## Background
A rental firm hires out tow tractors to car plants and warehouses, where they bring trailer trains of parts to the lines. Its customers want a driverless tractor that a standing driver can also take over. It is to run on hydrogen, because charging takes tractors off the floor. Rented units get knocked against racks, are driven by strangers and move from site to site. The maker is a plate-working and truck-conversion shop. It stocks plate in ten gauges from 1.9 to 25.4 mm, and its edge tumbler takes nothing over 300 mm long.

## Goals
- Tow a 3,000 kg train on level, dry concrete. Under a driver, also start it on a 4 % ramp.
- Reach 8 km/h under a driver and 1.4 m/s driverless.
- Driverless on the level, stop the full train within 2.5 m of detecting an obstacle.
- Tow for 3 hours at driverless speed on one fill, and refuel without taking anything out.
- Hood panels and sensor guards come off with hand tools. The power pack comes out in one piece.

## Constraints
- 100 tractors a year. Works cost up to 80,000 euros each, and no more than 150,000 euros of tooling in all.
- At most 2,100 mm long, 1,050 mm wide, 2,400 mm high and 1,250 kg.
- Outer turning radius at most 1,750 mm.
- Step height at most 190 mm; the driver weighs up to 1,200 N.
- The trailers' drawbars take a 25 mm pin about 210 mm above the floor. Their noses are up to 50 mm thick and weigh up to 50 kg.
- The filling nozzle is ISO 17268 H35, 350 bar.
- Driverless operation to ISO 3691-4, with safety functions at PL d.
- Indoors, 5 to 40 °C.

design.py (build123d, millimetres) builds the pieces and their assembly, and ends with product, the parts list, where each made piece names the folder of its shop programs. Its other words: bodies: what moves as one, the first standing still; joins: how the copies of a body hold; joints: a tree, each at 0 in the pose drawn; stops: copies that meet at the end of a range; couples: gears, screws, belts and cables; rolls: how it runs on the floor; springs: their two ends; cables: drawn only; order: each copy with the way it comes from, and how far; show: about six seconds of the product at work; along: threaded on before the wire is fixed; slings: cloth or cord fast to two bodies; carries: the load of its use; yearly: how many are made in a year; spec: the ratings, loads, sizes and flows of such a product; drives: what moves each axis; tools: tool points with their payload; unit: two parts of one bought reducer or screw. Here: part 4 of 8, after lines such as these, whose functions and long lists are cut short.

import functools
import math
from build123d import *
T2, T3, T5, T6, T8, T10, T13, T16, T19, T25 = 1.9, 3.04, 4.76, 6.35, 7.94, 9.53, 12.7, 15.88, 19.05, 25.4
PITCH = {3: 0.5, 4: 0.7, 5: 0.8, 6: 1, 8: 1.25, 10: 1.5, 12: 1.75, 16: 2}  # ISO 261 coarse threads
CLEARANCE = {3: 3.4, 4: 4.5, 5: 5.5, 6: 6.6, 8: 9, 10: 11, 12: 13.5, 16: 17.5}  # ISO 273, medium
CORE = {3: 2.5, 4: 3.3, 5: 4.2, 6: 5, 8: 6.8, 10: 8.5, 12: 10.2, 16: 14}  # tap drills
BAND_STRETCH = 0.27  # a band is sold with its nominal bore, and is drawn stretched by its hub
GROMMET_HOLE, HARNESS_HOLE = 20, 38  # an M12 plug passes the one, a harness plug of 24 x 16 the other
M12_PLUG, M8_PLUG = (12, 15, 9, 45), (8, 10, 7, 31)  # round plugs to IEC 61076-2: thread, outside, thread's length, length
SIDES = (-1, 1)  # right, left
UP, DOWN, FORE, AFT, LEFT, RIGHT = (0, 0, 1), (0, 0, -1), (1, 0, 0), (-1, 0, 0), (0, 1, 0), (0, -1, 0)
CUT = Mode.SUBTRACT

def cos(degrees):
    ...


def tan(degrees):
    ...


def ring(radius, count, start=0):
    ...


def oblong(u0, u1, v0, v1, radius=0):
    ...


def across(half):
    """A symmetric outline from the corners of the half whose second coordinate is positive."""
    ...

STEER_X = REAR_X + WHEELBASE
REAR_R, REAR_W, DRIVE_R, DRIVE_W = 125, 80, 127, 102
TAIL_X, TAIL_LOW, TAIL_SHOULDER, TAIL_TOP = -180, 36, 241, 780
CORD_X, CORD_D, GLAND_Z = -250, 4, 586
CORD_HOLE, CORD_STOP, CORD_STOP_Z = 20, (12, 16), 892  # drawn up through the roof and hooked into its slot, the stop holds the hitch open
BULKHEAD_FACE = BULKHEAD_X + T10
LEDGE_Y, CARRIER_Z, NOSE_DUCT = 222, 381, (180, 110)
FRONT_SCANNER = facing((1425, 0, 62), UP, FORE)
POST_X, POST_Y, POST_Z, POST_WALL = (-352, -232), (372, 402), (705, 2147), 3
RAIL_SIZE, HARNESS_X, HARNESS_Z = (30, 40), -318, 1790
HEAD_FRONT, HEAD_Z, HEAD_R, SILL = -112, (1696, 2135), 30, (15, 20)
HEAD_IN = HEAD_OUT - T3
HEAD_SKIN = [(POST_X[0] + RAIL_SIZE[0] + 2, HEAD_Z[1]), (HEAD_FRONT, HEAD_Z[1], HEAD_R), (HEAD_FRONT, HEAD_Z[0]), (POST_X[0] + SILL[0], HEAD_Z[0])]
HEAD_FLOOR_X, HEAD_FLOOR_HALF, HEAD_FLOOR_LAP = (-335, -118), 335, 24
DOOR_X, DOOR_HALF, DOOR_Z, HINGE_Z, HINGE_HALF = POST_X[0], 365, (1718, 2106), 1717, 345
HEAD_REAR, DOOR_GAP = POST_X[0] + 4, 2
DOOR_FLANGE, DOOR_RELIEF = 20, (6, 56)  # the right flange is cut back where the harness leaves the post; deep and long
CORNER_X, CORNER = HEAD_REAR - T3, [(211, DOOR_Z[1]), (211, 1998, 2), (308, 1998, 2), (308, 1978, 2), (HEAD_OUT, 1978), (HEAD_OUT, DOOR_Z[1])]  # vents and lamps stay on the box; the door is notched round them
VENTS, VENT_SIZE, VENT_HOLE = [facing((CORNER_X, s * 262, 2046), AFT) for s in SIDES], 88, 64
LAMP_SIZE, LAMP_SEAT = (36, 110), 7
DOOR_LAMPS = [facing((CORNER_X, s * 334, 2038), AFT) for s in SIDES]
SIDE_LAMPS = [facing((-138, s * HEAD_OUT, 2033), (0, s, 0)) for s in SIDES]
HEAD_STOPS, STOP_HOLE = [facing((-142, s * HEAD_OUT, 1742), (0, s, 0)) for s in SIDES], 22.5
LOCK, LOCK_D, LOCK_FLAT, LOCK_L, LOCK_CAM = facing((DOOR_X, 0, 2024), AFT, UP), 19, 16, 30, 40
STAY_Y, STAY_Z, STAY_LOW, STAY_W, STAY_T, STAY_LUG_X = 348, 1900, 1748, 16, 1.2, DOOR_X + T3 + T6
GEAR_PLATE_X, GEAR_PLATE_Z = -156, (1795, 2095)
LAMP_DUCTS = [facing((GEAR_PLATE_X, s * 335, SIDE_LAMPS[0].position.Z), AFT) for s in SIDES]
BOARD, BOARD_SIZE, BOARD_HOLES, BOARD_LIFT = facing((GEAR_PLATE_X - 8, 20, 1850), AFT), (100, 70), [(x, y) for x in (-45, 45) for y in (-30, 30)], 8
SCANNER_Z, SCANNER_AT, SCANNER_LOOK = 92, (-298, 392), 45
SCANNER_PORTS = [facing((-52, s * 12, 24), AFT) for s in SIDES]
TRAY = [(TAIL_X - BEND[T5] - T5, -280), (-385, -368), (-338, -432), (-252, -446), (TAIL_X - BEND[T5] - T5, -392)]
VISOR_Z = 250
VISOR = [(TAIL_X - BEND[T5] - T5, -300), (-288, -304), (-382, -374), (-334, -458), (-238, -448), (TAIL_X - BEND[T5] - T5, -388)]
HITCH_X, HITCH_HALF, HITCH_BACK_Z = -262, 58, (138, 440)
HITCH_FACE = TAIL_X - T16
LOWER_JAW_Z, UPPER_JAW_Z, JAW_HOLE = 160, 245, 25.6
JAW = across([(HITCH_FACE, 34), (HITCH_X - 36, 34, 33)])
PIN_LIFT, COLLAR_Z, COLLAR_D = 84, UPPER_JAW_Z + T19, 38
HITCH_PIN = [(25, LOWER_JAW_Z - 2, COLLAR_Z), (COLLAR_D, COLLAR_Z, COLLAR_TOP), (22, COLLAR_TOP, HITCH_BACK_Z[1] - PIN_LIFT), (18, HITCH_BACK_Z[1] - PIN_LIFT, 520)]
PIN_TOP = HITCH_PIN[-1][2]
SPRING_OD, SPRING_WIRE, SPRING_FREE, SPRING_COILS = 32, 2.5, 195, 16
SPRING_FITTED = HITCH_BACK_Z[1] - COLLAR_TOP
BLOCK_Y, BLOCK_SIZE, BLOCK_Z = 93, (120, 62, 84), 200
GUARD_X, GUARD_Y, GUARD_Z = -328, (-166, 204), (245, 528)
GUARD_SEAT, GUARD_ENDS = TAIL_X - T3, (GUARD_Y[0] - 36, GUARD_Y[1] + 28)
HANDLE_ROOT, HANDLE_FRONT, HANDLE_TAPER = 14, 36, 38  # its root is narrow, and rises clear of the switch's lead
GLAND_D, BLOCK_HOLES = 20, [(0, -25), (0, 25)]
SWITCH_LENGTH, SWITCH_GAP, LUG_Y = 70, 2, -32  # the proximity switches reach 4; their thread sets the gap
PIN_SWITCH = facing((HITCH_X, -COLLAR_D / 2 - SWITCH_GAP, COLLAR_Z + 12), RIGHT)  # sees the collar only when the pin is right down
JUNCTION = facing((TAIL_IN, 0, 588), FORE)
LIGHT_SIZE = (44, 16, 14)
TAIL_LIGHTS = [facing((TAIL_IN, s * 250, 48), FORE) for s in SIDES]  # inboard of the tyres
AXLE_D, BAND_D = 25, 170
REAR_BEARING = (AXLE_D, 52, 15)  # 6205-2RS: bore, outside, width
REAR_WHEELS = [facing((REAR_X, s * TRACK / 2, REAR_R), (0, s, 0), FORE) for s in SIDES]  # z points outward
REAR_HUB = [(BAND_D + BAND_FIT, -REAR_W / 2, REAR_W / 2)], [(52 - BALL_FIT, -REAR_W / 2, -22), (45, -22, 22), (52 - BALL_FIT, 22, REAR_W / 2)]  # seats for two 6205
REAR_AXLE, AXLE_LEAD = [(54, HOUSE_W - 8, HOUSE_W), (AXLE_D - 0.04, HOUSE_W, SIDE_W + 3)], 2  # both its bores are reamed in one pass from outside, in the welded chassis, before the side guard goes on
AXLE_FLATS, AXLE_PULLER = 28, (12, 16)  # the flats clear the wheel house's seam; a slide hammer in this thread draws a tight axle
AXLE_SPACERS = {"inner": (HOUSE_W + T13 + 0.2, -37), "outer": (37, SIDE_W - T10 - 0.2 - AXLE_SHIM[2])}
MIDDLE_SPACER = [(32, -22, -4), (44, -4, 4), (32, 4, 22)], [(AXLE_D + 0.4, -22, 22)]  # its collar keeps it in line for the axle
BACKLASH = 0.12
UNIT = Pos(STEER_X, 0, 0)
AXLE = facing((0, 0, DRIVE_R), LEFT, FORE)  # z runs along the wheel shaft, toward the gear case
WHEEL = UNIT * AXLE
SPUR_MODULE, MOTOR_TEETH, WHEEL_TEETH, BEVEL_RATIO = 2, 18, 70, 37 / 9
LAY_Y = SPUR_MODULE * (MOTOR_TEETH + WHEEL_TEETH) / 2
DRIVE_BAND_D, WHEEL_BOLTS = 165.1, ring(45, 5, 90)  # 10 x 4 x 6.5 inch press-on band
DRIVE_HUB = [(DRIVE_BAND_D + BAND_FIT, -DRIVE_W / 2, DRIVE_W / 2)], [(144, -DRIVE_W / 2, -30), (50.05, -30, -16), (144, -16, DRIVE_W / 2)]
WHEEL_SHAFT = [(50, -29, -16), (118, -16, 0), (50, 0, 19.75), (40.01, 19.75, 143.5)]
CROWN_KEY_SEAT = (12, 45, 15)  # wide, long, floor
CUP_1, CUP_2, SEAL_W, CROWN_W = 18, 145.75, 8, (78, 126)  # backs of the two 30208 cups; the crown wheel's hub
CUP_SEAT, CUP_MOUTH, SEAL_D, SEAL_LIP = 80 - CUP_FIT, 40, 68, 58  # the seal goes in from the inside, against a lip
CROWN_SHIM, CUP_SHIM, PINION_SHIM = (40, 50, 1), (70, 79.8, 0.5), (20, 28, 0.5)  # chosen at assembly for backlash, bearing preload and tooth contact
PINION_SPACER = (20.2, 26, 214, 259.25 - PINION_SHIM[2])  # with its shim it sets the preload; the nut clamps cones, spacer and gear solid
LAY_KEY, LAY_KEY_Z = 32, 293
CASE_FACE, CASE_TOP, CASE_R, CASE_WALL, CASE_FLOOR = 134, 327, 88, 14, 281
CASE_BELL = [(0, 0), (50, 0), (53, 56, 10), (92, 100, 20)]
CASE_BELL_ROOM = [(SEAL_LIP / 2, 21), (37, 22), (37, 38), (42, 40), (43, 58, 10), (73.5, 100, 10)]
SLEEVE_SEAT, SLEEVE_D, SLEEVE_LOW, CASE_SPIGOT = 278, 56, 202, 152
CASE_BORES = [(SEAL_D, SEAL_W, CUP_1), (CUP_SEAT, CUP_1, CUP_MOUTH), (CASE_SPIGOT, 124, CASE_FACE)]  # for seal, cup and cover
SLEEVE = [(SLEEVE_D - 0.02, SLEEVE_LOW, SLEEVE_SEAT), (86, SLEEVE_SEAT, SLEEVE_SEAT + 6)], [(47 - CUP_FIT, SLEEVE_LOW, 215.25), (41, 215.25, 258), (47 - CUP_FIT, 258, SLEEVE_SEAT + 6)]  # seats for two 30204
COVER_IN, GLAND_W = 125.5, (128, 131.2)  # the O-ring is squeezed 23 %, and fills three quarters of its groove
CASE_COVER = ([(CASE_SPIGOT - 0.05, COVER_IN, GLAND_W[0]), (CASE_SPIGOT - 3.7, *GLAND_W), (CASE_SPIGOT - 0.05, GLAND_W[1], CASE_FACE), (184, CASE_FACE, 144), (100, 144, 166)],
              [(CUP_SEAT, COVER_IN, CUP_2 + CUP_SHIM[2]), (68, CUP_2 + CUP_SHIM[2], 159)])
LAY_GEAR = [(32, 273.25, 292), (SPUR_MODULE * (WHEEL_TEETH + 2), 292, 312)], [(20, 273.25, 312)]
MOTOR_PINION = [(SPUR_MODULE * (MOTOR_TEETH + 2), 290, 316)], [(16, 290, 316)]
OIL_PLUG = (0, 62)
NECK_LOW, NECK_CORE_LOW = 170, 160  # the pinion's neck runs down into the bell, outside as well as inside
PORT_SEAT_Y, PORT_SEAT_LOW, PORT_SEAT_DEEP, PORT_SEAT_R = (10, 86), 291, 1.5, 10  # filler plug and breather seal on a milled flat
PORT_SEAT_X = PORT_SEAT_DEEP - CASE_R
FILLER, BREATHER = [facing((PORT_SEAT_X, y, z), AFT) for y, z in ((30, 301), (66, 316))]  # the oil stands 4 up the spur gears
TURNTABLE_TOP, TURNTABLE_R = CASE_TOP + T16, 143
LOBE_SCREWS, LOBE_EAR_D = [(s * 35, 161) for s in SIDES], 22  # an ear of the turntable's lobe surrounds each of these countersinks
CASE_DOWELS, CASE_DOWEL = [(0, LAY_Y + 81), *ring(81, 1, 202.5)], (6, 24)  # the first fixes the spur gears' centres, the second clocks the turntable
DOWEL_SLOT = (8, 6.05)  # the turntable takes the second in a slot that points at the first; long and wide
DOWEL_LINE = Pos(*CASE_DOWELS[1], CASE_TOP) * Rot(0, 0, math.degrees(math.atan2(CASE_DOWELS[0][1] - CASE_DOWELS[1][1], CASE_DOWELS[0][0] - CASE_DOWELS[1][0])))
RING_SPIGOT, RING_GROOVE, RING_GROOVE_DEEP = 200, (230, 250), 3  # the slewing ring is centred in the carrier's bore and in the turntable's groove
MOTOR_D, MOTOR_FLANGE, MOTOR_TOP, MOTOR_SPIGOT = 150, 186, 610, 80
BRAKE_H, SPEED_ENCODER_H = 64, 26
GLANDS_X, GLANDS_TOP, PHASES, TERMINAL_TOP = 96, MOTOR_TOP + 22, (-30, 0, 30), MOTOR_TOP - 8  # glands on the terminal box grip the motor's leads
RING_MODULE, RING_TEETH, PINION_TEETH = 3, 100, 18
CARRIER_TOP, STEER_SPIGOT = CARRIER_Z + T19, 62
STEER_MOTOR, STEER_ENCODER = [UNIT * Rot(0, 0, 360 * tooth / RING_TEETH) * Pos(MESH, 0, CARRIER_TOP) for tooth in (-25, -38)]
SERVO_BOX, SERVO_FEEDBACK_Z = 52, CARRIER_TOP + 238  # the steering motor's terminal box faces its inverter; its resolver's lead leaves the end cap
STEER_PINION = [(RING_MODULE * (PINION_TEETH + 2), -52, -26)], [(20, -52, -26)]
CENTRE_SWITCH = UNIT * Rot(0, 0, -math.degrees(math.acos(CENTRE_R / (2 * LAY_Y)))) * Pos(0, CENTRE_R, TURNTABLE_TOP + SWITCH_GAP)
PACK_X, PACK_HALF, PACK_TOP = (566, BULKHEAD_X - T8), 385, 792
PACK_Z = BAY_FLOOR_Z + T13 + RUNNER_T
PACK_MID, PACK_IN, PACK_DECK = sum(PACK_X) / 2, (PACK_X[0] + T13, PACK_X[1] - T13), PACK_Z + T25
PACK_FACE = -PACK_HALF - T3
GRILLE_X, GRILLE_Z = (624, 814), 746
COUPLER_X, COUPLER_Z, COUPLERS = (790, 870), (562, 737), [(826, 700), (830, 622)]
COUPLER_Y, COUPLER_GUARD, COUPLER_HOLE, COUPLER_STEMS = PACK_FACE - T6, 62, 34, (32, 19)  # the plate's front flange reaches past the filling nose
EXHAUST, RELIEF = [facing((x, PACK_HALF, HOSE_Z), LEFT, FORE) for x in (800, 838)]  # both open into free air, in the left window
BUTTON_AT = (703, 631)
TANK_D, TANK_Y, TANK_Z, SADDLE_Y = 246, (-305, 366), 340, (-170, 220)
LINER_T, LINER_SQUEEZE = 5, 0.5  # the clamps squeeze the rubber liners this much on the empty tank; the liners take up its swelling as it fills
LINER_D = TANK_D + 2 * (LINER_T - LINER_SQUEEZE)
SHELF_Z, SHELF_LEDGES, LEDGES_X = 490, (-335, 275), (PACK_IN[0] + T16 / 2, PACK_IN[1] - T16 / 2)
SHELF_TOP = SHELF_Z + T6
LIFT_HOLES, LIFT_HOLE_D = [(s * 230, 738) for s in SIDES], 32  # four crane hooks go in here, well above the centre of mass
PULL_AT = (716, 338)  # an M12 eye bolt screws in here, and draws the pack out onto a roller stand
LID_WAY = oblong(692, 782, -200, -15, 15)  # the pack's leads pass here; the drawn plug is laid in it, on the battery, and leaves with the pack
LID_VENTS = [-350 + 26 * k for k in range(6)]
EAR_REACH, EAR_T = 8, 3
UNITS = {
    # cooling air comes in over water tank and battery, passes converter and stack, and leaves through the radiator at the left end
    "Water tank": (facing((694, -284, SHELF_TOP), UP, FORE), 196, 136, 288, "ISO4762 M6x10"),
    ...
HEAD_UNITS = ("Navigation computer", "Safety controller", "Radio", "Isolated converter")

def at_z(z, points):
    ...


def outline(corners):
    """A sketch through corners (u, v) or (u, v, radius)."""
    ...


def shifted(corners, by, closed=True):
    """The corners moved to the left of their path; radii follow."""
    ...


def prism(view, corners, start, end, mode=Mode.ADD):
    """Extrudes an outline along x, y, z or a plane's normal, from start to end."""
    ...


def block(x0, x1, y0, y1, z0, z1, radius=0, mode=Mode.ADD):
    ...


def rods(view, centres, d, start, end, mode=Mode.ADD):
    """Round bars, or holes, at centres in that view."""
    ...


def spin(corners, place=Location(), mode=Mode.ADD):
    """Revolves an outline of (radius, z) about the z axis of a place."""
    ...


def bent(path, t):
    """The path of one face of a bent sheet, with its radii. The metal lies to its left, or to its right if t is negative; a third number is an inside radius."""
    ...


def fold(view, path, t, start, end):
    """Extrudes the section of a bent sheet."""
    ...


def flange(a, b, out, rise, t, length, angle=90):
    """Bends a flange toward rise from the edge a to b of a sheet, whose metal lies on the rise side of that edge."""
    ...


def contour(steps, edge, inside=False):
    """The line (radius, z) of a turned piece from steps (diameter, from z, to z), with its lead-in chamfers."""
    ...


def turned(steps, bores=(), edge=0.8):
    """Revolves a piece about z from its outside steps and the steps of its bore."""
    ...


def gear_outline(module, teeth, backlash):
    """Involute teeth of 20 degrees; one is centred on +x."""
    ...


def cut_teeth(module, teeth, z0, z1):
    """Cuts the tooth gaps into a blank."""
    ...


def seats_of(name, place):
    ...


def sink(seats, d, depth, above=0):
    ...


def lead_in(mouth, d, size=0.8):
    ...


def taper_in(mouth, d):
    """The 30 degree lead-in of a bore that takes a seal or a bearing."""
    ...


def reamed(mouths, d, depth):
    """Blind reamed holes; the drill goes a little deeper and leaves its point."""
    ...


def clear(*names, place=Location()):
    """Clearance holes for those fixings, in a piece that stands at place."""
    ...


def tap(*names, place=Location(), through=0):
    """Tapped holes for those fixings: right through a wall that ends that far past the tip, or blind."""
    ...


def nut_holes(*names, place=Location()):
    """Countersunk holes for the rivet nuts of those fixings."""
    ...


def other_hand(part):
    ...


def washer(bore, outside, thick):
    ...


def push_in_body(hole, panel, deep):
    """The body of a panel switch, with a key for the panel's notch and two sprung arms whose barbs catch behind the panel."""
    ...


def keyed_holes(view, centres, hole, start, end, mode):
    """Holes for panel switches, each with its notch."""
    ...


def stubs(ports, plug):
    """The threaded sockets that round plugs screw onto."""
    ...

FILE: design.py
def make_head_floor():
    with BuildPart() as part:
        block(*HEAD_FLOOR_X, -HEAD_FLOOR_HALF, HEAD_FLOOR_HALF, HEAD_Z[0] - T2, HEAD_Z[0], 4)
        clear("head floor")
    return part.part


def make_head_side():
    rear, notch = HEAD_REAR, DOOR_Z[1]
    with BuildPart() as part:
        prism("y", [*bent(HEAD_SKIN, -T2)[:3], (rear, HEAD_Z[0], 2), (rear, notch, 2), (HEAD_SKIN[0][0], notch, 2)], 0, T3)
        rods("y", [(HEAD_STOPS[0].position.X, HEAD_STOPS[0].position.Z)], STOP_HOLE, 0, T3, CUT)
        rods("y", [(HARNESS_X, HARNESS_Z)], HARNESS_HOLE + 8, 0, T3, CUT)
        rods("y", [(SIDE_LAMPS[0].position.X, SIDE_LAMPS[0].position.Z)], 10, 0, T3, CUT)
        clear("head box", place=Pos(0, HEAD_IN, 0))
        nut_holes("side lamps", place=Pos(0, HEAD_IN, 0))
    return part.part


def make_head_sill():
    with BuildPart() as part:
        block(POST_X[0], POST_X[0] + SILL[0], -HEAD_IN, HEAD_IN, HEAD_Z[0], HEAD_Z[0] + SILL[1])
        tap("hinge on sill", through=SILL[0])
    return part.part


def make_lock_keeper():
    """The door shuts against its foot, and the lock's cam turns behind it."""
    grip, cam_tip, roof = DOOR_X + LOCK_L - 0.2, LOCK.position.Z + LOCK_CAM, HEAD_Z[1] - T2
    with BuildPart() as part:
        prism("y", [(DOOR_X + T3, cam_tip - 12, 2), (grip, cam_tip - 12, 2), (grip, cam_tip + 6), (-288, cam_tip + 6, 12), (-288, roof), (-318, roof), (-318, 2100, 4), (DOOR_X + T3, 2100, 2)], -T10 / 2, T10 / 2)
    return part.part


def make_gear_plate():
    with BuildPart() as part:
        prism("x", oblong(-HEAD_IN, HEAD_IN, *GEAR_PLATE_Z), GEAR_PLATE_X, GEAR_PLATE_X + T3)
        sink(LAMP_DUCTS, GROMMET_HOLE, T3)
        nut_holes(*HEAD_UNITS, "stay on box")
        tap("lamp board", through=1)
    return part.part


def corner_plate(side):
    with BuildPart() as part:
        prism("x", [(side * y, *rest) for y, *rest in CORNER], CORNER_X, HEAD_REAR)
        prism(Plane(VENTS[side > 0]), oblong(-VENT_HOLE / 2, VENT_HOLE / 2, -VENT_HOLE / 2, VENT_HOLE / 2, 3), -T3, 0, CUT)
        sink(DOOR_LAMPS, 10, T3)
        nut_holes("vents", "door lamps")
    return part.part


def make_corner_plate_right():
    return corner_plate(-1)


def make_corner_plate_left():
    return corner_plate(1)


def make_head_door():
    with BuildPart() as part:
        edge, (deep, long) = DOOR_X + DOOR_FLANGE, DOOR_RELIEF
        fold("z", across([(edge, DOOR_HALF), (DOOR_X, DOOR_HALF)]), T3, *DOOR_Z)
        for s in SIDES:
            prism("x", [(s * y, *rest) for y, *rest in shifted(CORNER, -DOOR_GAP)], DOOR_X, edge, CUT)
        prism("y", oblong(edge - deep, edge + deep, HARNESS_Z - long / 2, HARNESS_Z + long / 2, 5), -DOOR_HALF, T3 - DOOR_HALF, CUT)
        add(LOCK * lock_barrel(0.2), mode=CUT)
        nut_holes("hinge on door")
    return part.part


def hinge_leaf(side, fixing):
    """One leaf of the piano hinge, with every other knuckle."""
    with BuildPart() as part:
        block(DOOR_X - 1.2, DOOR_X, -HINGE_HALF, HINGE_HALF, *sorted((HINGE_Z, HINGE_Z + side * 20)))
        rods("y", [(DOOR_X - 2.8, HINGE_Z)], 5.6, -HINGE_HALF, HINGE_HALF)
        with Locations(*[(DOOR_X - 2.8, 30 * k + 15 - HINGE_HALF, HINGE_Z) for k in range(side < 0, HINGE_HALF // 15, 2)]):
            Box(6, 30.2, 6, mode=CUT)
        rods("y", [(DOOR_X - 2.8, HINGE_Z)], 3.2 + 0.06 * (side > 0), -HINGE_HALF, HINGE_HALF, CUT if side > 0 else Mode.ADD)
        clear(fixing)
    return part.part


def make_fixed_leaf():
    return hinge_leaf(-1, "hinge on sill")


def make_moving_leaf():
    return hinge_leaf(1, "hinge on door")


def lock_barrel(play=0):
    with BuildPart() as barrel:
        rods("z", [(0, 0)], LOCK_D + play, -LOCK_L, 0)
        block(-LOCK_D, LOCK_D, -(LOCK_FLAT + play) / 2, (LOCK_FLAT + play) / 2, -LOCK_L, 0, mode=Mode.INTERSECT)
    return barrel.part


def make_lock_barrel():
    with BuildPart() as part:
        add(lock_barrel())
        spin([(0, 0), (11.5, 0), (11.5, 1.5), (10.5, 2.5), (0, 2.5)])
        rods("z", [(0, 0)], 13.1, -LOCK_L, 2.5, CUT)
    return part.part


def make_lock_plug():
    cam = -LOCK_L - 0.2
    with BuildPart() as part:
        rods("z", [(0, 0)], 13, cam, 2.5)
        block(-1.15, 1.15, -3.9, 3.9, -14, 2.5, mode=CUT)  # keyway
        prism("z", [(-8, -8, 7.9), (LOCK_CAM, -8, 3), (LOCK_CAM, 8, 3), (-8, 8, 7.9)], cam - 2, cam)
        prism("z", ring(4 / cos(30), 6), cam - 5.5, cam - 2)
    return part.part


def make_lock_nut():
    with BuildPart() as part:
        prism("z", ring(11 / cos(30), 6), -5, -2)
        rods("z", [(0, 0)], LOCK_D + 0.1, -5, -2, CUT)
    return part.part


def make_stay_lug():
    with BuildPart() as part:
        prism("x", oblong(STAY_Y - 9, STAY_Y + 9, STAY_Z - 12, STAY_Z + 12, 3), DOOR_X + T3, STAY_LUG_X)
        tap("stay on door", through=2)
    return part.part


def make_door_stay():
    """A strap that hangs in a loop behind the shut door, and holds the open one level."""
    face = [(STAY_LUG_X, STAY_Z + 12), (STAY_LUG_X, STAY_LOW, 85), (GEAR_PLATE_X, STAY_LOW, 85), (GEAR_PLATE_X, STAY_Z + 12)]
    with BuildPart() as part:
        prism("y", [*face, *reversed(shifted(face, STAY_T, closed=False))], STAY_Y - STAY_W / 2, STAY_Y + STAY_W / 2)
        clear("stay on door", "stay on box")
    return part.part


def make_filter_fan():
    half = VENT_SIZE / 2
    with BuildPart() as part:
        block(-half, half, -half, half, 0, 7, 4)
        with Locations(*[(0, 7.5 * k - 30, 7) for k in range(9)]):
            Box(66, 4, 9, mode=CUT)  # louvres
        with Locations(Location((0, 0, 4.5), (0, 0, 45))):
            Box(92, 4, 5)
        block(-31, 31, -31, 31, -28, 0, 4)
        clear("vents", place=VENTS[0])
    return part.part


def make_amber_lamp():
    with BuildPart() as part:
        with BuildSketch():
            SlotOverall(LAMP_SIZE[1], LAMP_SIZE[0], rotation=90)
        extrude(amount=18)
        fillet(part.edges().group_by(Axis.Z)[-1], 8)
        clear("door lamps", place=DOOR_LAMPS[0])
        sink(seats_of("door lamps", DOOR_LAMPS[0]), 8.4, 0, 16)
    return part.part


def make_lamp_driver_board():
    with BuildPart() as part:
        block(-BOARD_SIZE[0] / 2, BOARD_SIZE[0] / 2, -BOARD_SIZE[1] / 2, BOARD_SIZE[1] / 2, 0, 1.6)
        rods("z", BOARD_HOLES, 3.2, 0, 1.6, CUT)
    return part.part


def make_board_spacer():
    return washer(3.2, 6, BOARD_LIFT)


# ---------------------------------------------------------------- scanners, lights and hitch


def edge_flange(corners, k, z, rise, t, length, short=2, start=0):
    """A flange on edge k of an anticlockwise flat outline."""
    a, b = Vector(*corners[k], z), Vector(*corners[(k + 1) % len(corners)], z)
    way = (b - a).normalized()
    flange(a + way * (start or short), b - way * short, (way.Y, -way.X, 0), rise, t, length)


def make_scanner_tray_right():
    low = SCANNER_Z - T5
    with BuildPart() as part:
        prism("z", TRAY, low, SCANNER_Z)
        edge_flange(TRAY, 0, low, UP, T5, 36, 4, 62)
        edge_flange(TRAY, 4, low, UP, T5, 84, 6)
        clear("scanner trays", "corner scanners")
    return part.part


def make_scanner_tray_left():
    return other_hand(make_scanner_tray_right())


def make_scanner_guard_right():
    with BuildPart() as part:
        prism("z", VISOR, VISOR_Z - T5, VISOR_Z)
        for k in range(5):
            edge_flange(VISOR, k, VISOR_Z, DOWN, T5, 34, 4 if k in (0, 4) else 0.5)
        edge_flange(VISOR, 5, VISOR_Z, DOWN, T5, 74, 6)
        clear("scanner guards")
    return part.part


def make_scanner_guard_left():
    return other_hand(make_scanner_guard_right())


def make_scanner_base():
    with BuildPart() as part:
        prism("z", across([(-52, 45, 6), (50, 50, 44)]), 0, 40)
        block(49, 52, -18, 18, 8, 32)  # display
        rods("x", [(-12, 25), (-12, 15), (12, 25), (12, 15)], 5, 52, 53)  # its status lamps
        block(51, 52, -4, 4, 11, 23, mode=CUT)  # and its digit
        stubs(SCANNER_PORTS, M12_PLUG)
        tap("front scanner", place=FRONT_SCANNER)
    return part.part


def make_scanner_optics():
    with BuildPart() as part:
        prism("z", across([(-52, 45, 6), (51, 51, 45)]), 40, 66)
        spin([(0, 66), (33, 66), (33, 72), (44, 106), (46, 106), (46, 114, 3), (0, 114)])
        rods("z", ring(41, 6, 30), 5, 66, 68)  # screw heads round the hood
        for s in SIDES:
            prism("x", [(s * y, z) for y, z in ((48.2, 8), (59, 8), (59, 62), (44, 62), (44, 40), (48.2, 40))], -14, 4)  # side cheeks, with two screw heads each
            rods("x", [(s * 54, 20), (s * 54, 48)], 7, 4, 6)
    return part.part


def make_floor_light():
    length, high, deep = LIGHT_SIZE
    with BuildPart() as part:
        block(-length / 2 - 12, length / 2 + 12, -high / 2, high / 2, 0, 3, 3)
        block(-length / 2, length / 2, -high / 2, high / 2, 0, deep, 2)
        clear("tail lights", place=TAIL_LIGHTS[0])
    return part.part


def make_hitch_back():
    with BuildPart() as part:
        prism("x", oblong(-HITCH_HALF, HITCH_HALF, *HITCH_BACK_Z, 5), HITCH_FACE, TAIL_X)
        clear("hitch")
        tap("pin guide")
    return part.part


def make_hitch_jaw():
    with BuildPart() as part:
        prism("z", JAW, 0, T19)
        rods("z", [(HITCH_X, 0)], JAW_HOLE, 0, T19, CUT)
    return part.part


def make_pin_guide():
    with BuildPart() as part:
        prism("z", across([(TAIL_X - 1, 45, 3), (HITCH_X - 28, 45, 20)]), HITCH_BACK_Z[1], HITCH_BACK_Z[1] + T13)
        rods("z", [(HITCH_X, 0)], HITCH_PIN[-1][0] + 0.6, HITCH_BACK_Z[1], HITCH_BACK_Z[1] + T13, CUT)
        clear("pin guide")
    return part.part


def make_hitch_pin():
    with BuildPart() as part:
        turned(HITCH_PIN, edge=2)
        rods("z", [(0, 0)], 8, PIN_TOP - 14, PIN_TOP, CUT)
        rods("z", [(0, 0)], CORE[8], PIN_TOP - 18, PIN_TOP, CUT)
    return part.part


def make_hitch_spring():
    return washer(SPRING_OD - 2 * SPRING_WIRE, SPRING_OD, SPRING_FITTED)


def make_hitch_handle():
    with BuildPart() as part:
        fold("x", [(-HANDLE_ROOT, 0), (46, 0), (66, 52), (128, 52)], T5, -HANDLE_ROOT, HANDLE_FRONT)
        prism("z", [(HANDLE_ROOT, -HANDLE_ROOT), (HANDLE_FRONT, -HANDLE_ROOT), (HANDLE_FRONT, HANDLE_TAPER), (HANDLE_ROOT, HANDLE_ROOT, 10)], 0, T5, CUT)
        rods("z", [(0, 0)], CLEARANCE[8], 0, T5, CUT)
    return part.part


def make_eye_bolt():
    with BuildPart() as part:
        spin([(0, -13), (4, -13), (4, 0), (10, 0), (8, 6), (0, 6)])
        with Locations(Location((0, 0, 18), (0, 90, 0))):
            Torus(14, 4)
    return part.part


def make_cord_stop():
    return washer(CORD_D, *CORD_STOP)


def make_rope_clip():
    with BuildPart() as part:
        block(-6, 6, -11, 11, -4, 4, 3)
        rods("x", [(s * 7, 0) for s in SIDES], 4, 0, 13)
        rods("z", [(0, s * CORD_D / 2) for s in SIDES], CORD_D + 0.02, -4, 4, CUT)
    return part.part


def make_switch_lug():
    with BuildPart() as part:
        prism("y", [(HITCH_X - 13, COLLAR_Z), (HITCH_X + 30, COLLAR_Z), (HITCH_X + 13, COLLAR_Z + 25, 6), (HITCH_X - 13, COLLAR_Z + 25, 6)], LUG_Y, LUG_Y + T10)
        sink([PIN_SWITCH], 12, 0, 20)
    return part.part


def make_proximity_switch():
    with BuildPart() as part:
        turned([(12, 0, SWITCH_LENGTH)], edge=0.5)
    return part.part


def make_stop_block():
    length, wide, high = BLOCK_SIZE
    with BuildPart() as part:
        block(-wide / 2, wide / 2, -high / 2, high / 2, 0, length, 4)
        rods("z", BLOCK_HOLES, CLEARANCE[10], 0, length, CUT)
        rods("z", BLOCK_HOLES, 18, length - 15, length, CUT)
    return part.part


def make_hitch_guard():
    (y0, y1), (end0, end1) = GUARD_Y, GUARD_ENDS
    with BuildPart() as part:
        fold("z", [(GUARD_SEAT, end0), (GUARD_SEAT, y0 + T3), (GUARD_X + T3, y0 + T3), (GUARD_X + T3, y1 - T3), (GUARD_SEAT, y1 - T3), (GUARD_SEAT, end1)], T3, *GUARD_Z)
        clear("hitch guard")
    return part.part


def make_guard_back():
    with BuildPart() as part:
        prism("x", oblong(*GUARD_ENDS, *GUARD_Z), GUARD_SEAT, TAIL_X)
        prism("x", oblong(-HITCH_HALF - 4, HITCH_HALF + 4, 0, HITCH_BACK_Z[1] + 30, 6), GUARD_SEAT, TAIL_X, CUT)  # round the hitch
        clear("hitch guard")
    return part.part


def make_cable_gland():
    with BuildPart() as part:
        spin([(3, -T13), (GLAND_D / 2, -T13), (GLAND_D / 2, 0), (13, 0), (13, 8), (11, 10), (11, 22, 4), (3, 22)])
    return part.part


def make_junction_box():
    with BuildPart() as part:
        block(-180, 180, -16, 16, 0, 14, 4)
        block(70, 150, -60, 30, 0, 45, 5)
        block(-40, 40, -17, 17, 0, 14, mode=CUT)
        block(-60, 75, -60, -14, 0, 14, 4)
        tap("junction box", place=JUNCTION)
    return part.part


# ---------------------------------------------------------------- rear wheels


def ball_ring(bore, outside, wide, inner):
    """A ring of a sealed ball bearing; balls and seals go with the outer one."""
    shoulder = bore + 0.32 * (outside - bore)
    with BuildPart() as part:
        spin([(bore / 2, 0, 0.6), (shoulder / 2, 0), (shoulder / 2, wide), (bore / 2, wide, 0.6)] if inner else [(shoulder / 2 + 0.05, 0), (outside / 2, 0, 0.6), (outside / 2, wide, 0.6), (shoulder / 2 + 0.05, wide)])
    return part.part


def wheel_bearing_ring(inner):
    bore, outside, wide = REAR_BEARING
    tip, middle = (bore + 0.32 * (outside - bore)) / 2 - 2, wide / 2
    with BuildPart() as part:
        add(ball_ring(*REAR_BEARING, inner))
        if inner:
            spin([(tip, middle), (tip + 3, middle - 3), (tip + 3, middle + 3)], mode=CUT)
        else:
            spin([(tip + 0.05, middle), (tip + 3.05, middle - 3), (tip + 3.05, middle + 3)])
    return part.part


def band(outside, bore, wide):
    with BuildPart() as part:
        spin([((bore + BAND_STRETCH) / 2, -wide / 2), (outside / 2 - 12, -wide / 2), (outside / 2, 3 - wide / 2, 6), (outside / 2, wide / 2 - 3, 6), (outside / 2 - 12, wide / 2), ((bore + BAND_STRETCH) / 2, wide / 2)])
    return part.part


def make_rear_hub():
    with BuildPart() as part:
        turned(*REAR_HUB, edge=1)
    return part.part


def make_rear_axle():
    d, back, face = REAR_AXLE[0]
    with BuildPart() as part:
        turned(REAR_AXLE, edge=AXLE_LEAD)
        for s in SIDES:
            block(-d, d, *sorted((s * AXLE_FLATS / 2, s * d)), back, face, mode=CUT)
        end_thread(AXLE_PULLER[0], back, 1, AXLE_PULLER[1])
        clear("axle keepers", place=REAR_WHEELS[1])
    return part.part


def spacer(bore, outside, start, end):
    with BuildPart() as part:
        turned([(outside, start, end)], [(bore, start, end)], edge=0.3)
    return part.part


def make_inner_spacer():
    return spacer(AXLE_D + 0.4, 32, *AXLE_SPACERS["inner"])


def make_middle_spacer():
    with BuildPart() as part:
        turned(*MIDDLE_SPACER)
    return part.part


def make_outer_spacer():
    return spacer(AXLE_D + 0.4, 32, *AXLE_SPACERS["outer"])


# ---------------------------------------------------------------- drive unit


def make_shaft_seal():
    with BuildPart() as part:
        spin([(SEAL_D / 2 - 0.8, 0), (SEAL_D / 2, 0.8), (SEAL_D / 2, 8), (SEAL_D / 2 - 3, 8), (SEAL_D / 2 - 3, 2.2), (27.4, 2.2), (27.6, 7.6), (26.8, 7.6), (25, 5.8), (26.7, 0)])
    return part.part


def make_cover_seal():
    with BuildPart() as part:
        Torus(CASE_SPIGOT / 2 - 0.95, 1.2)
    return part.part


def key(wide, high, length):
    """DIN 6885 A, along z, with its underside at x = 0."""
    with BuildPart() as part:
        with BuildSketch(Plane.YZ):
            SlotOverall(length, wide, rotation=90)
        extrude(amount=high)
    return part.part


def key_seat(wide, length, floor, middle):
    extrude(Plane.YZ.offset(floor) * outline(oblong(-wide / 2, wide / 2, middle - length / 2, middle + length / 2, wide / 2 - 0.001)), 10, dir=FORE, mode=CUT)


def keyway(wide, to, z0, z1):
    block(0, to, -wide / 2, wide / 2, z0, z1, mode=CUT)


def end_thread(d, z, way, depth):
    """A blind tapped hole in a shaft's end."""
    rods("z", [(0, 0)], d, z, z + way * depth, CUT)
    rods("z", [(0, 0)], CORE[d], z, z + way * (depth + math.ceil(2.5 * PITCH[d])), CUT)


def make_drive_hub():
    with BuildPart() as part:
        turned(*DRIVE_HUB, edge=1)
        clear("wheel", place=WHEEL)
    return part.part


def make_wheel_shaft():
    with BuildPart() as part:
        turned(WHEEL_SHAFT)
        key_seat(*CROWN_KEY_SEAT, sum(CROWN_W) / 2)
        end_thread(12, WHEEL_SHAFT[-1][2], -1, 24)
        rods("z", WHEEL_BOLTS, 12, -16, 0, CUT)
    return part.part


def make_crown_spacer():
    return spacer(40.3, 50, CUP_1 + 19.75, CROWN_W[0] - CROWN_SHIM[2])


def make_crown_wheel():
    w0, w1 = CROWN_W
    with BuildPart() as part:
        spin([(20.02, w0), (29, w0), (29, 112), (47, 112), (48, LAY_Y + 12.6), (70, LAY_Y + 18), (71, 112), (71, 122), (28, 122), (28, w1), (20.02, w1)])
        keyway(12, 23.3, w0, w1)
    return part.part

def make_bevel_pinion():
    with BuildPart() as part:
        spin([(0, DRIVE_R + 48), (11.7, DRIVE_R + 48), (17, DRIVE_R + 70), (14, 200 - PINION_SHIM[2]), (10.005, 200 - PINION_SHIM[2]), (10.005, 273), (9.995, 273), (9.995, 311), (8, 311), (8, 323), (0, 323)])
        key_seat(6, LAY_KEY, 6.5, LAY_KEY_Z)
    return part.part


def make_pinion_spacer():
    return spacer(*PINION_SPACER)


def make_pinion_sleeve():
    with BuildPart() as part:
        turned(*SLEEVE)
        clear("sleeve", place=UNIT * Pos(0, LAY_Y, 0))
    return part.part


def gear(blank, module, teeth, key_wide, key_to):
    _, z0, z1 = blank[0][-1]
    with BuildPart() as part:
        turned(*blank, edge=0.5)
        cut_teeth(module, teeth, z0, z1)
        keyway(key_wide, key_to, blank[0][0][1], z1)
    return part.part


def make_lay_gear():
    return gear(LAY_GEAR, SPUR_MODULE, WHEEL_TEETH, 6, 12.8)


def make_motor_pinion():
    return gear(MOTOR_PINION, SPUR_MODULE, MOTOR_TEETH, 5, 10.3)


def make_steering_pinion():
    return gear(STEER_PINION, RING_MODULE, PINION_TEETH, 6, 12.8)


def stadium(radius):
    return oblong(-radius, radius, -radius, LAY_Y + radius, radius - 0.001)


def case_outside(stock=0):
    """The gear case as cast, parted on x = 0; stock is left on its two flanges."""
    lean = tan(1.5) * bool(stock)
    with BuildPart() as bell:
        spin([*CASE_BELL, (92, CASE_FACE + 10), (0, CASE_FACE + 10)], AXLE)
        prism("z", [(0, 3), (100, 3 + 100 * tan(1.5)), (100, CASE_FACE + stock - 8 * lean), (0, CASE_FACE + stock + 92 * lean), (-100, CASE_FACE + stock - 8 * lean), (-100, 3 + 100 * tan(1.5))], 0, 250, Mode.INTERSECT)
    with BuildPart() as body:
        prism("z", stadium(CASE_R), 255, CASE_TOP + 10)
        prism("y", [(0, 262), (100, 262 + 100 * tan(1.5)), (100, CASE_TOP + stock - 12 * lean), (0, CASE_TOP + stock + 88 * lean), (-100, CASE_TOP + stock - 12 * lean), (-100, 262 + 100 * tan(1.5))], -100, 200, Mode.INTERSECT)
        spin([(0, NECK_LOW), (35, NECK_LOW), (35, 257, 6), (46, 268), (0, 268)], Pos(0, LAY_Y, 0))
        add(bell.part)
    return body.part


def case_room(prints=0):
    """The core: bell, pinion neck and gear chamber, with its prints."""
    with BuildPart() as bell:
        spin([(0, -2 - prints), (SEAL_LIP / 2, -2 - prints), *CASE_BELL_ROOM, (73.5, CASE_FACE + 10 + prints), (0, CASE_FACE + 10 + prints)], AXLE)
        prism("z", [(0, -1 - prints), (100, 2 - prints), (100, CASE_FACE + 5 + prints), (0, CASE_FACE + 8 + prints), (-100, CASE_FACE + 5 + prints), (-100, 2 - prints)], 0, 250, Mode.INTERSECT)
    with BuildPart() as body:
        prism("z", stadium(CASE_R - CASE_WALL), 270, CASE_TOP + 8 + prints)
        prism("y", [(0, CASE_FLOOR - 0.2), (100, CASE_FLOOR + 100 * tan(1.5)), (100, CASE_TOP + 4 + prints), (0, CASE_TOP + 7 + prints), (-100, CASE_TOP + 4 + prints), (-100, CASE_FLOOR + 100 * tan(1.5))], -100, 200, Mode.INTERSECT)
        rods("z", [(0, LAY_Y)], SLEEVE_D - 6, NECK_CORE_LOW, CASE_FLOOR + 6)
        add(bell.part)
    return body.part


def make_gear_case():
    axle = Plane(AXLE)
    with BuildPart() as part:
        add(case_outside())
        add(case_room(), mode=CUT)
        for d, start, end in CASE_BORES:
            rods(axle, [(0, 0)], d, start, end, CUT)
            taper_in(AXLE * Pos(0, 0, end), d)
        rods("z", [(0, LAY_Y)], SLEEVE_D, SLEEVE_LOW - 3, CASE_TOP, CUT)
        taper_in(Pos(0, LAY_Y, SLEEVE_SEAT), SLEEVE_D)
        reamed(at_z(CASE_TOP, CASE_DOWELS), CASE_DOWEL[0], CASE_DOWEL[1] / 2)
        rods("z", [(0, LAY_Y)], 90, SLEEVE_SEAT, CASE_TOP, CUT)
        tap("case cover", "sleeve", "turntable", place=UNIT)  # turntable and motor sit on flange sealant
        block(PORT_SEAT_X - 3 * PORT_SEAT_R, PORT_SEAT_X, *PORT_SEAT_Y, PORT_SEAT_LOW, CASE_TOP, PORT_SEAT_R, CUT)
        sink([FILLER, BREATHER], 10, CASE_WALL)
    return part.part


def make_case_cover():
    with BuildPart() as part:
        steps, bores = CASE_COVER
        spin([*contour(steps, 0.8), (0, steps[-1][2]), (0, bores[-1][2]), (bores[-1][0] / 2, bores[-1][2]), *reversed(contour(bores, 0.8, True)[:-2])])
        clear("case cover", place=WHEEL)
        rods("z", [OIL_PLUG], 10, COVER_IN, 144, CUT)
    return part.part


def make_oil_plug():
    with BuildPart() as part:
        spin([(0, -10), (5, -10), (5, 0), (7, 0), (7, 3), (0, 3)])
        prism("z", ring(2.9, 6), -2, 3, CUT)
    return part.part


def make_breather():
    with BuildPart() as part:
        spin([(1.5, -10), (5, -10), (5, 0), (7, 0), (7, 12, 2), (0, 12), (0, 9), (1.5, 9)])
    return part.part


def turntable_blank():
    with BuildPart() as blank:
        rods("z", [(0, 0)], 2 * TURNTABLE_R, CASE_TOP, TURNTABLE_TOP)
        rods("z", [(0, LAY_Y)], 2 * CASE_R, CASE_TOP, TURNTABLE_TOP)
        rods("z", LOBE_SCREWS, LOBE_EAR_D, CASE_TOP, TURNTABLE_TOP)
        rods("z", [(0, 0)], MOTOR_SPIGOT, CASE_TOP, TURNTABLE_TOP, CUT)
        for dowel, d in zip(CASE_DOWELS, (CASE_DOWEL[0], CASE_DOWEL[0] - 0.2)):  # the second hole is the slot's pilot
            rods("z", [dowel], d, CASE_TOP, TURNTABLE_TOP, CUT)
        clear("turntable", "slewing ring below", "slewing ring in oil", place=UNIT)
        tap("traction motor", place=UNIT, through=T16)
    return blank.part


def make_turntable():
    with BuildPart() as part:
        add(turntable_blank())
        lead_in(Pos(0, 0, TURNTABLE_TOP), MOTOR_SPIGOT)
        spin(oblong(RING_GROOVE[0] / 2, RING_GROOVE[1] / 2, TURNTABLE_TOP - RING_GROOVE_DEEP, TURNTABLE_TOP), mode=CUT)
        with BuildSketch(DOWEL_LINE):
            SlotOverall(*DOWEL_SLOT)
        extrude(amount=T16, mode=CUT)
    return part.part


def make_slewing_gear_ring():
    with BuildPart() as part:
        extrude(Pos(0, 0, TURNTABLE_TOP) * gear_outline(RING_MODULE, RING_TEETH, BACKLASH), 32, dir=UP)
        spin([(0, TURNTABLE_TOP), (121.1, TURNTABLE_TOP), (121.1, 356), (125.1, 360), (121.1, 364), (121.1, 380), (0, 380)], mode=CUT)
        spin([(121.1, TURNTABLE_TOP), (121.1, TURNTABLE_TOP - 2.5), (RING_GROOVE[1] / 2 - 0.04, TURNTABLE_TOP - 2.5, 0.8), (RING_GROOVE[1] / 2 - 0.04, TURNTABLE_TOP)])  # centring lip
        tap("slewing ring below", "slewing ring in oil", place=UNIT)
    return part.part


def make_slewing_inner_ring():
    with BuildPart() as part:
        spin([(96, 348), (121, 348), (121, 356), (125, 360), (121, 364), (121, CARRIER_Z), (96, CARRIER_Z)])
        spin([(96, CARRIER_Z), (RING_SPIGOT / 2 - 0.04, CARRIER_Z), (RING_SPIGOT / 2 - 0.04, CARRIER_Z + 4, 1), (96, CARRIER_Z + 4)])  # spigot
        tap("slewing ring above", place=UNIT)
    return part.part


def carrier_blank():
    with BuildPart() as blank:
        block(BULKHEAD_FACE + 3, 1232, -LEDGE_Y - 16, LEDGE_Y + 16, CARRIER_Z, CARRIER_TOP, 12)
        rods("z", [(STEER_X, 0)], RING_SPIGOT, CARRIER_Z, CARRIER_TOP, CUT)
        sink([STEER_MOTOR, STEER_ENCODER], STEER_SPIGOT, T19)
        sink([CENTRE_SWITCH], 12, 0, SWITCH_LENGTH)
        clear("carrier", "slewing ring above")
        tap("steering motor", "steering encoder", through=T19)
    return blank.part


def make_carrier():
    """Its three bores are finished in one set-up, and fix the steering gears' centres."""
    with BuildPart() as part:
        add(carrier_blank())
        for mouth in (STEER_MOTOR, STEER_ENCODER):
            lead_in(mouth, STEER_SPIGOT)
    return part.part


def make_motor_stator():
    z = TURNTABLE_TOP
    with BuildPart() as part:
        spin([(10.1, z - 8), (MOTOR_SPIGOT / 2 - 0.02, z - 8), (MOTOR_SPIGOT / 2 - 0.02, z), (MOTOR_FLANGE / 2, z), (MOTOR_FLANGE / 2, z + 12), (MOTOR_D / 2, z + 12), (MOTOR_D / 2, MOTOR_TOP, 5), (10.1, MOTOR_TOP),
              (10.1, MOTOR_TOP - 30), (42.4, MOTOR_TOP - 30), (42.4, z + 40), (10.1, z + 40)])
        for k in range(8):
            spin(oblong(MOTOR_D / 2 - 4, MOTOR_D / 2, z + 70 + 16 * k, z + 78 + 16 * k), mode=CUT)  # cooling ribs
        block(58, 112, -60, 60, TERMINAL_TOP - 56, TERMINAL_TOP, 8)  # terminal box
        rods("z", [(GLANDS_X, y) for y in PHASES], 22, TERMINAL_TOP, GLANDS_TOP)
        clear("traction motor", place=UNIT)
        tap("brake", place=UNIT)
    return part.part


def make_motor_rotor():
    z, top = TURNTABLE_TOP, MOTOR_TOP + BRAKE_H + SPEED_ENCODER_H
    with BuildPart() as part:
        turned([(16, 290.5, 316), (20, 316, z + 40.2), (84, z + 40.2, MOTOR_TOP - 30.2), (20, MOTOR_TOP - 30.2, top - 4)], edge=0.5)
        key_seat(5, 20, 5, 303)
        key_seat(6, 20, 6.5, MOTOR_TOP + 19)
        end_thread(6, 290.5, 1, 12)
    return part.part


def make_brake_body():
    with BuildPart() as part:
        spin([(20, 0), (75, 0), (75, 9), (72, 9), (72, 19), (74.5, 19), (74.5, 28), (75, 28.2), (75, BRAKE_H, 1.2), (20, BRAKE_H), (20, 19.05), (59, 19.05), (59, 9), (20, 9)])
        clear("brake", place=UNIT * Pos(0, 0, MOTOR_TOP))
        tap("speed encoder", place=UNIT * Pos(0, 0, MOTOR_TOP))
    return part.part


def make_brake_disc():
    with BuildPart() as part:
        spin([(10, 9.2), (57.5, 9.2), (57.5, 18.85), (19.5, 18.85), (19.5, 29), (10, 29)])
        keyway(6, 12.8, 9, 29)
    return part.part


def make_speed_encoder():
    with BuildPart() as part:
        block(-42, 42, -10, 10, 0, 3, 6)
        spin([(10.3, 0), (28, 0), (28, SPEED_ENCODER_H, 3), (0, SPEED_ENCODER_H), (0, SPEED_ENCODER_H - 3), (10.3, SPEED_ENCODER_H - 3)])
        rods("z", [(0, 0)], 20.6, 0, 4, CUT)
        clear("speed encoder", place=UNIT * Pos(0, 0, MOTOR_TOP + BRAKE_H))
    return part.part


def flanged_case(fixing, place, side, body):
    """A gearmotor or encoder that stands on a square flange, with a spigot."""
    with BuildPart() as part:
        block(-side / 2, side / 2, -side / 2, side / 2, 0, 10, 6)
        spin([(0, -12), (STEER_SPIGOT / 2 - 0.05, -12), (STEER_SPIGOT / 2 - 0.05, 0), *body])
        rods("z", [(0, 0)], 25.1, -12, 20, CUT)
        clear(fixing, place=place)
    return part.part


def make_steering_motor_case():
    with BuildPart() as part:
        add(flanged_case("steering motor", STEER_MOTOR, 92, [(40, 0), (40, 95, 2), (36, 95), (36, 105), (41, 105, 2), (41, 225, 3), (30, 225), (30, 250, 4), (0, 250)]))
        block(-30, 30, -SERVO_BOX, -25, 165, 205, 4)  # terminal box
    return part.part


def make_steering_encoder_case():
    return flanged_case("steering encoder", STEER_ENCODER, 72, [(29, 0), (29, 62, 4), (0, 62)])


def output_shaft():
    with BuildPart() as part:
        turned([(20, -51.5, -26), (25, -26, 19.9)], edge=0.5)
        key_seat(6, 20, 6.5, -39)
        end_thread(6, -51.5, 1, 12)
    return part.part


# ---------------------------------------------------------------- fuel cell pack


def make_pack_base():
    with BuildPart() as part:
        block(*PACK_X, -PACK_HALF, PACK_HALF, PACK_Z, PACK_DECK)
        tap("pack face")
    return part.part


def make_pack_wall():
    with BuildPart() as part:
        prism("x", oblong(-PACK_HALF, PACK_HALF, PACK_DECK, PACK_TOP), 0, T13)
        rods("x", LIFT_HOLES, LIFT_HOLE_D, 0, T13, CUT)
        tap("pack lid", place=Pos(PACK_IN[1], 0, 0))
        tap("pack lock", place=Pos(PACK_IN[1], 0, 0), through=T13)
    return part.part


def make_pack_end():
    """The radiator stands against its grille, so that no hot air comes back into the pack."""
    place, length, *_ = UNITS["Radiator"]
    left, right = place.position.X - length / 2 + 8, place.position.X + length / 2 - 8
    with BuildPart() as part:
        prism("y", oblong(*PACK_IN, PACK_DECK, PACK_TOP), PACK_HALF - T13, PACK_HALF)
        for k in range(6):
            prism("y", oblong(left, right, 522 + 43 * k, 552 + 43 * k, 8), PACK_HALF - T13, PACK_HALF, CUT)
        prism("y", oblong(left, PACK_IN[1] - 28, SHELF_Z - 18, SHELF_Z - 2, 7.9), PACK_HALF - T13, PACK_HALF, CUT)  # airs the tank's room at its highest point
        sink([EXHAUST], 20, T13)
        sink([RELIEF], 16, T13)
    return part.part


def make_exhaust_outlet():
    with BuildPart() as part:
        spin([(7, -T13), (10, -T13), (10, 0), (7, 0)])
        prism("z", ring(27 / 2 / cos(30), 6), 0, 8)
        rods("z", [(0, 0)], 14, 0, 8, CUT)
    return part.part


def make_relief_outlet():
    """Its jet points up and away from the platform."""
    with BuildPart() as part:
        spin([(4, -T13), (8, -T13), (8, 0), (4, 0)])
        prism("z", ring(22 / 2 / cos(30), 6), 0, 9)
        rods(Plane((0, 0, 0), z_dir=(0, -1, 1)), [(0, 0)], 7, -4, 16, CUT)
    return part.part


def make_pack_frame():
    with BuildPart() as part:
        prism("y", oblong(*PACK_IN, PACK_DECK, 738), -PACK_HALF, T10 - PACK_HALF)
        for z0, z1 in ((240, PULL_AT[1] - 20), (PULL_AT[1] + 20, 545)):
            prism("y", oblong(606, 832, z0, z1, 15), -PACK_HALF, T10 - PACK_HALF, CUT)
        rods("y", [PULL_AT], 12, -PACK_HALF, T10 - PACK_HALF, CUT)
        prism("y", oblong(606, 768, 575, 708, 15), -PACK_HALF, T10 - PACK_HALF, CUT)
        rods("y", COUPLERS, COUPLER_HOLE, -PACK_HALF, T10 - PACK_HALF, CUT)
        tap("pack face", "coupler plate", through=T10)
    return part.part


def make_pack_face():
    (x0, x1), (g0, g1) = PACK_X, GRILLE_X
    step = (g1 - g0) / 5
    with BuildPart() as part:
        prism("y", [(x0, PACK_Z + 1, 3), (x1, PACK_Z + 1, 3), (x1, 771, 3), (g1 + 10, 771), (g1 + 6, 800, 4), (g0 - 10, 800, 4), (g0 - 14, 771), (x0, 771, 3)], PACK_FACE, -PACK_HALF)
        with BuildSketch(Plane.XZ.offset(PACK_HALF)):
            with Locations(*[(g0 + step * (k + 0.5 + row % 2 / 2), GRILLE_Z + 11 * row) for row in range(5) for k in range(5 - row % 2)]):
                Rectangle(step - 6, 7)
        extrude(amount=T3, mode=CUT)
        rods("y", COUPLERS, COUPLER_HOLE, PACK_FACE, -PACK_HALF, CUT)
        keyed_holes("y", [BUTTON_AT], 22, PACK_FACE, -PACK_HALF, CUT)
        rods("y", [PULL_AT], 14, PACK_FACE, -PACK_HALF, CUT)  # a key also reaches the tank's hand valve through it
        clear("pack face", "coupler plate")
    return part.part


def make_pack_lid():
    with BuildPart() as part:
        block(*PACK_X, 1 - PACK_HALF, PACK_HALF, PACK_TOP, PACK_TOP + T3, 4)
        prism("z", LID_WAY, PACK_TOP, PACK_TOP + T3, CUT)
        for y in LID_VENTS:  # cooling air comes in here
            block(PACK_MID - 115, PACK_MID + 115, y - 9, y + 9, PACK_TOP, PACK_TOP + T3, 8.9, CUT)
        clear("pack lid")
    return part.part


def make_coupler_plate():
    """Screwed through the face to the frame. Its flange meets what the tractor brushes before the filling nose does."""
    with BuildPart() as part:
        fold("z", [(COUPLER_X[0], PACK_FACE), (COUPLER_X[1], PACK_FACE), (COUPLER_X[1], PACK_FACE - COUPLER_GUARD)], -T6, *COUPLER_Z)
        rods("y", COUPLERS, CLEARANCE[16], COUPLER_Y, PACK_FACE, CUT)
        clear("coupler plate")
    return part.part


def make_fuel_receptacle():
    with BuildPart() as part:  # ISO 17268 H35 nose
        spin([(3, -COUPLER_STEMS[0]), (8, -COUPLER_STEMS[0]), (8, 0), (22, 0), (22, 16, 2), (12.5, 16), (12.5, 30), (10.5, 32), (10.5, 36), (12.5, 38), (12.5, 52, 2), (3, 52)])
    return part.part


def make_water_coupling():
    with BuildPart() as part:
        spin([(4, -COUPLER_STEMS[1]), (8, -COUPLER_STEMS[1]), (8, 0), (20, 0), (20, 8), (31, 8, 3), (31, 28, 6), (14, 30), (14, 22), (4, 22)])
        prism("x", [(-26, 10), (-62, 8, 5), (-66, 26, 8), (-26, 24)], -30, -2)  # its dust cap hangs open
    return part.part


def make_pack_button():
    with BuildPart() as part:
        push_in_body(22, T3, 24)
        spin([(0, 0), (24, 0), (24, 8, 3), (16, 9), (16, 13, 2), (0, 13)])
    return part.part


def make_tank_saddle():
    with BuildPart() as part:
        prism("y", oblong(*PACK_IN, PACK_DECK, TANK_Z - 1), -T13 / 2, T13 / 2)
        rods("y", [(PACK_MID, TANK_Z)], LINER_D, -T13, T13, CUT)
        tap("tank clamps", place=Pos(0, SADDLE_Y[0], 0))
    return part.part


def make_tank_clamp():
    with BuildPart() as part:
        prism("y", oblong(PACK_IN[0] + 0.5, PACK_IN[1] - 0.5, TANK_Z, TANK_Z + 60), -T13 / 2, T13 / 2)
        prism("y", [(PACK_IN[0] + 18, TANK_Z + 59), (PACK_IN[1] - 18, TANK_Z + 59), (PACK_IN[1] - 30, TANK_Z + 140, 60), (PACK_IN[0] + 30, TANK_Z + 140, 60)], -T13 / 2, T13 / 2)
        rods("y", [(PACK_MID, TANK_Z)], LINER_D, -T13, T13, CUT)
        clear("tank clamps", place=Pos(0, SADDLE_Y[0], 0))
    return part.part


def make_shelf_ledge():
    with BuildPart() as part:
        block(-T16 / 2, T16 / 2, -35, 35, SHELF_Z - 40, SHELF_Z)
        tap("pack shelf", place=Pos(LEDGES_X[0], SHELF_LEDGES[0], 0))
    return part.part


def make_pack_shelf():
    with BuildPart() as part:
        block(PACK_IN[0] + 0.5, PACK_IN[1] - 0.5, -371, 371, SHELF_Z, SHELF_TOP, 6)
        block(813, 841, -352, -250, SHELF_Z, SHELF_TOP, 12, CUT)  # the hydrogen lines pass here
        clear("pack shelf")
        tap("Buffer battery", "Pack converter", "Fuel cell stack", "Air blower", "Coolant pump", "Radiator", "Water tank", through=1)
    return part.part


def make_hydrogen_tank():
    (y0, y1), r = TANK_Y, TANK_D / 2
    with BuildPart() as part:
        spin([(0, y0 - 55), (30, y0 - 55, 4), (30, y0 - 15), (22, y0 - 15), (22, y0), (r, y0, 85), (r, y1, 85), (0, y1), (0, y1 - 8), (r - 7, y1 - 8, 78), (r - 7, y0 + 8, 78), (3, y0 + 8), (3, y0 - 40), (0, y0 - 40)])
    return part.part


def make_tank_liner():
    return washer(TANK_D, TANK_D + 2 * LINER_T, 30)  # the clamps squeeze it


def on_ears(name):
    """The foot of a bought unit, with a hole in each ear; gives the unit's half length, half width and height."""
    place, length, wide, high, _ = UNITS[name]
    block(-length / 2 - 2 * EAR_REACH, length / 2 + 2 * EAR_REACH, -min(wide / 2, 20), min(wide / 2, 20), 0, EAR_T, 5)
    clear(name, place=place)
    return length / 2, wide / 2, high
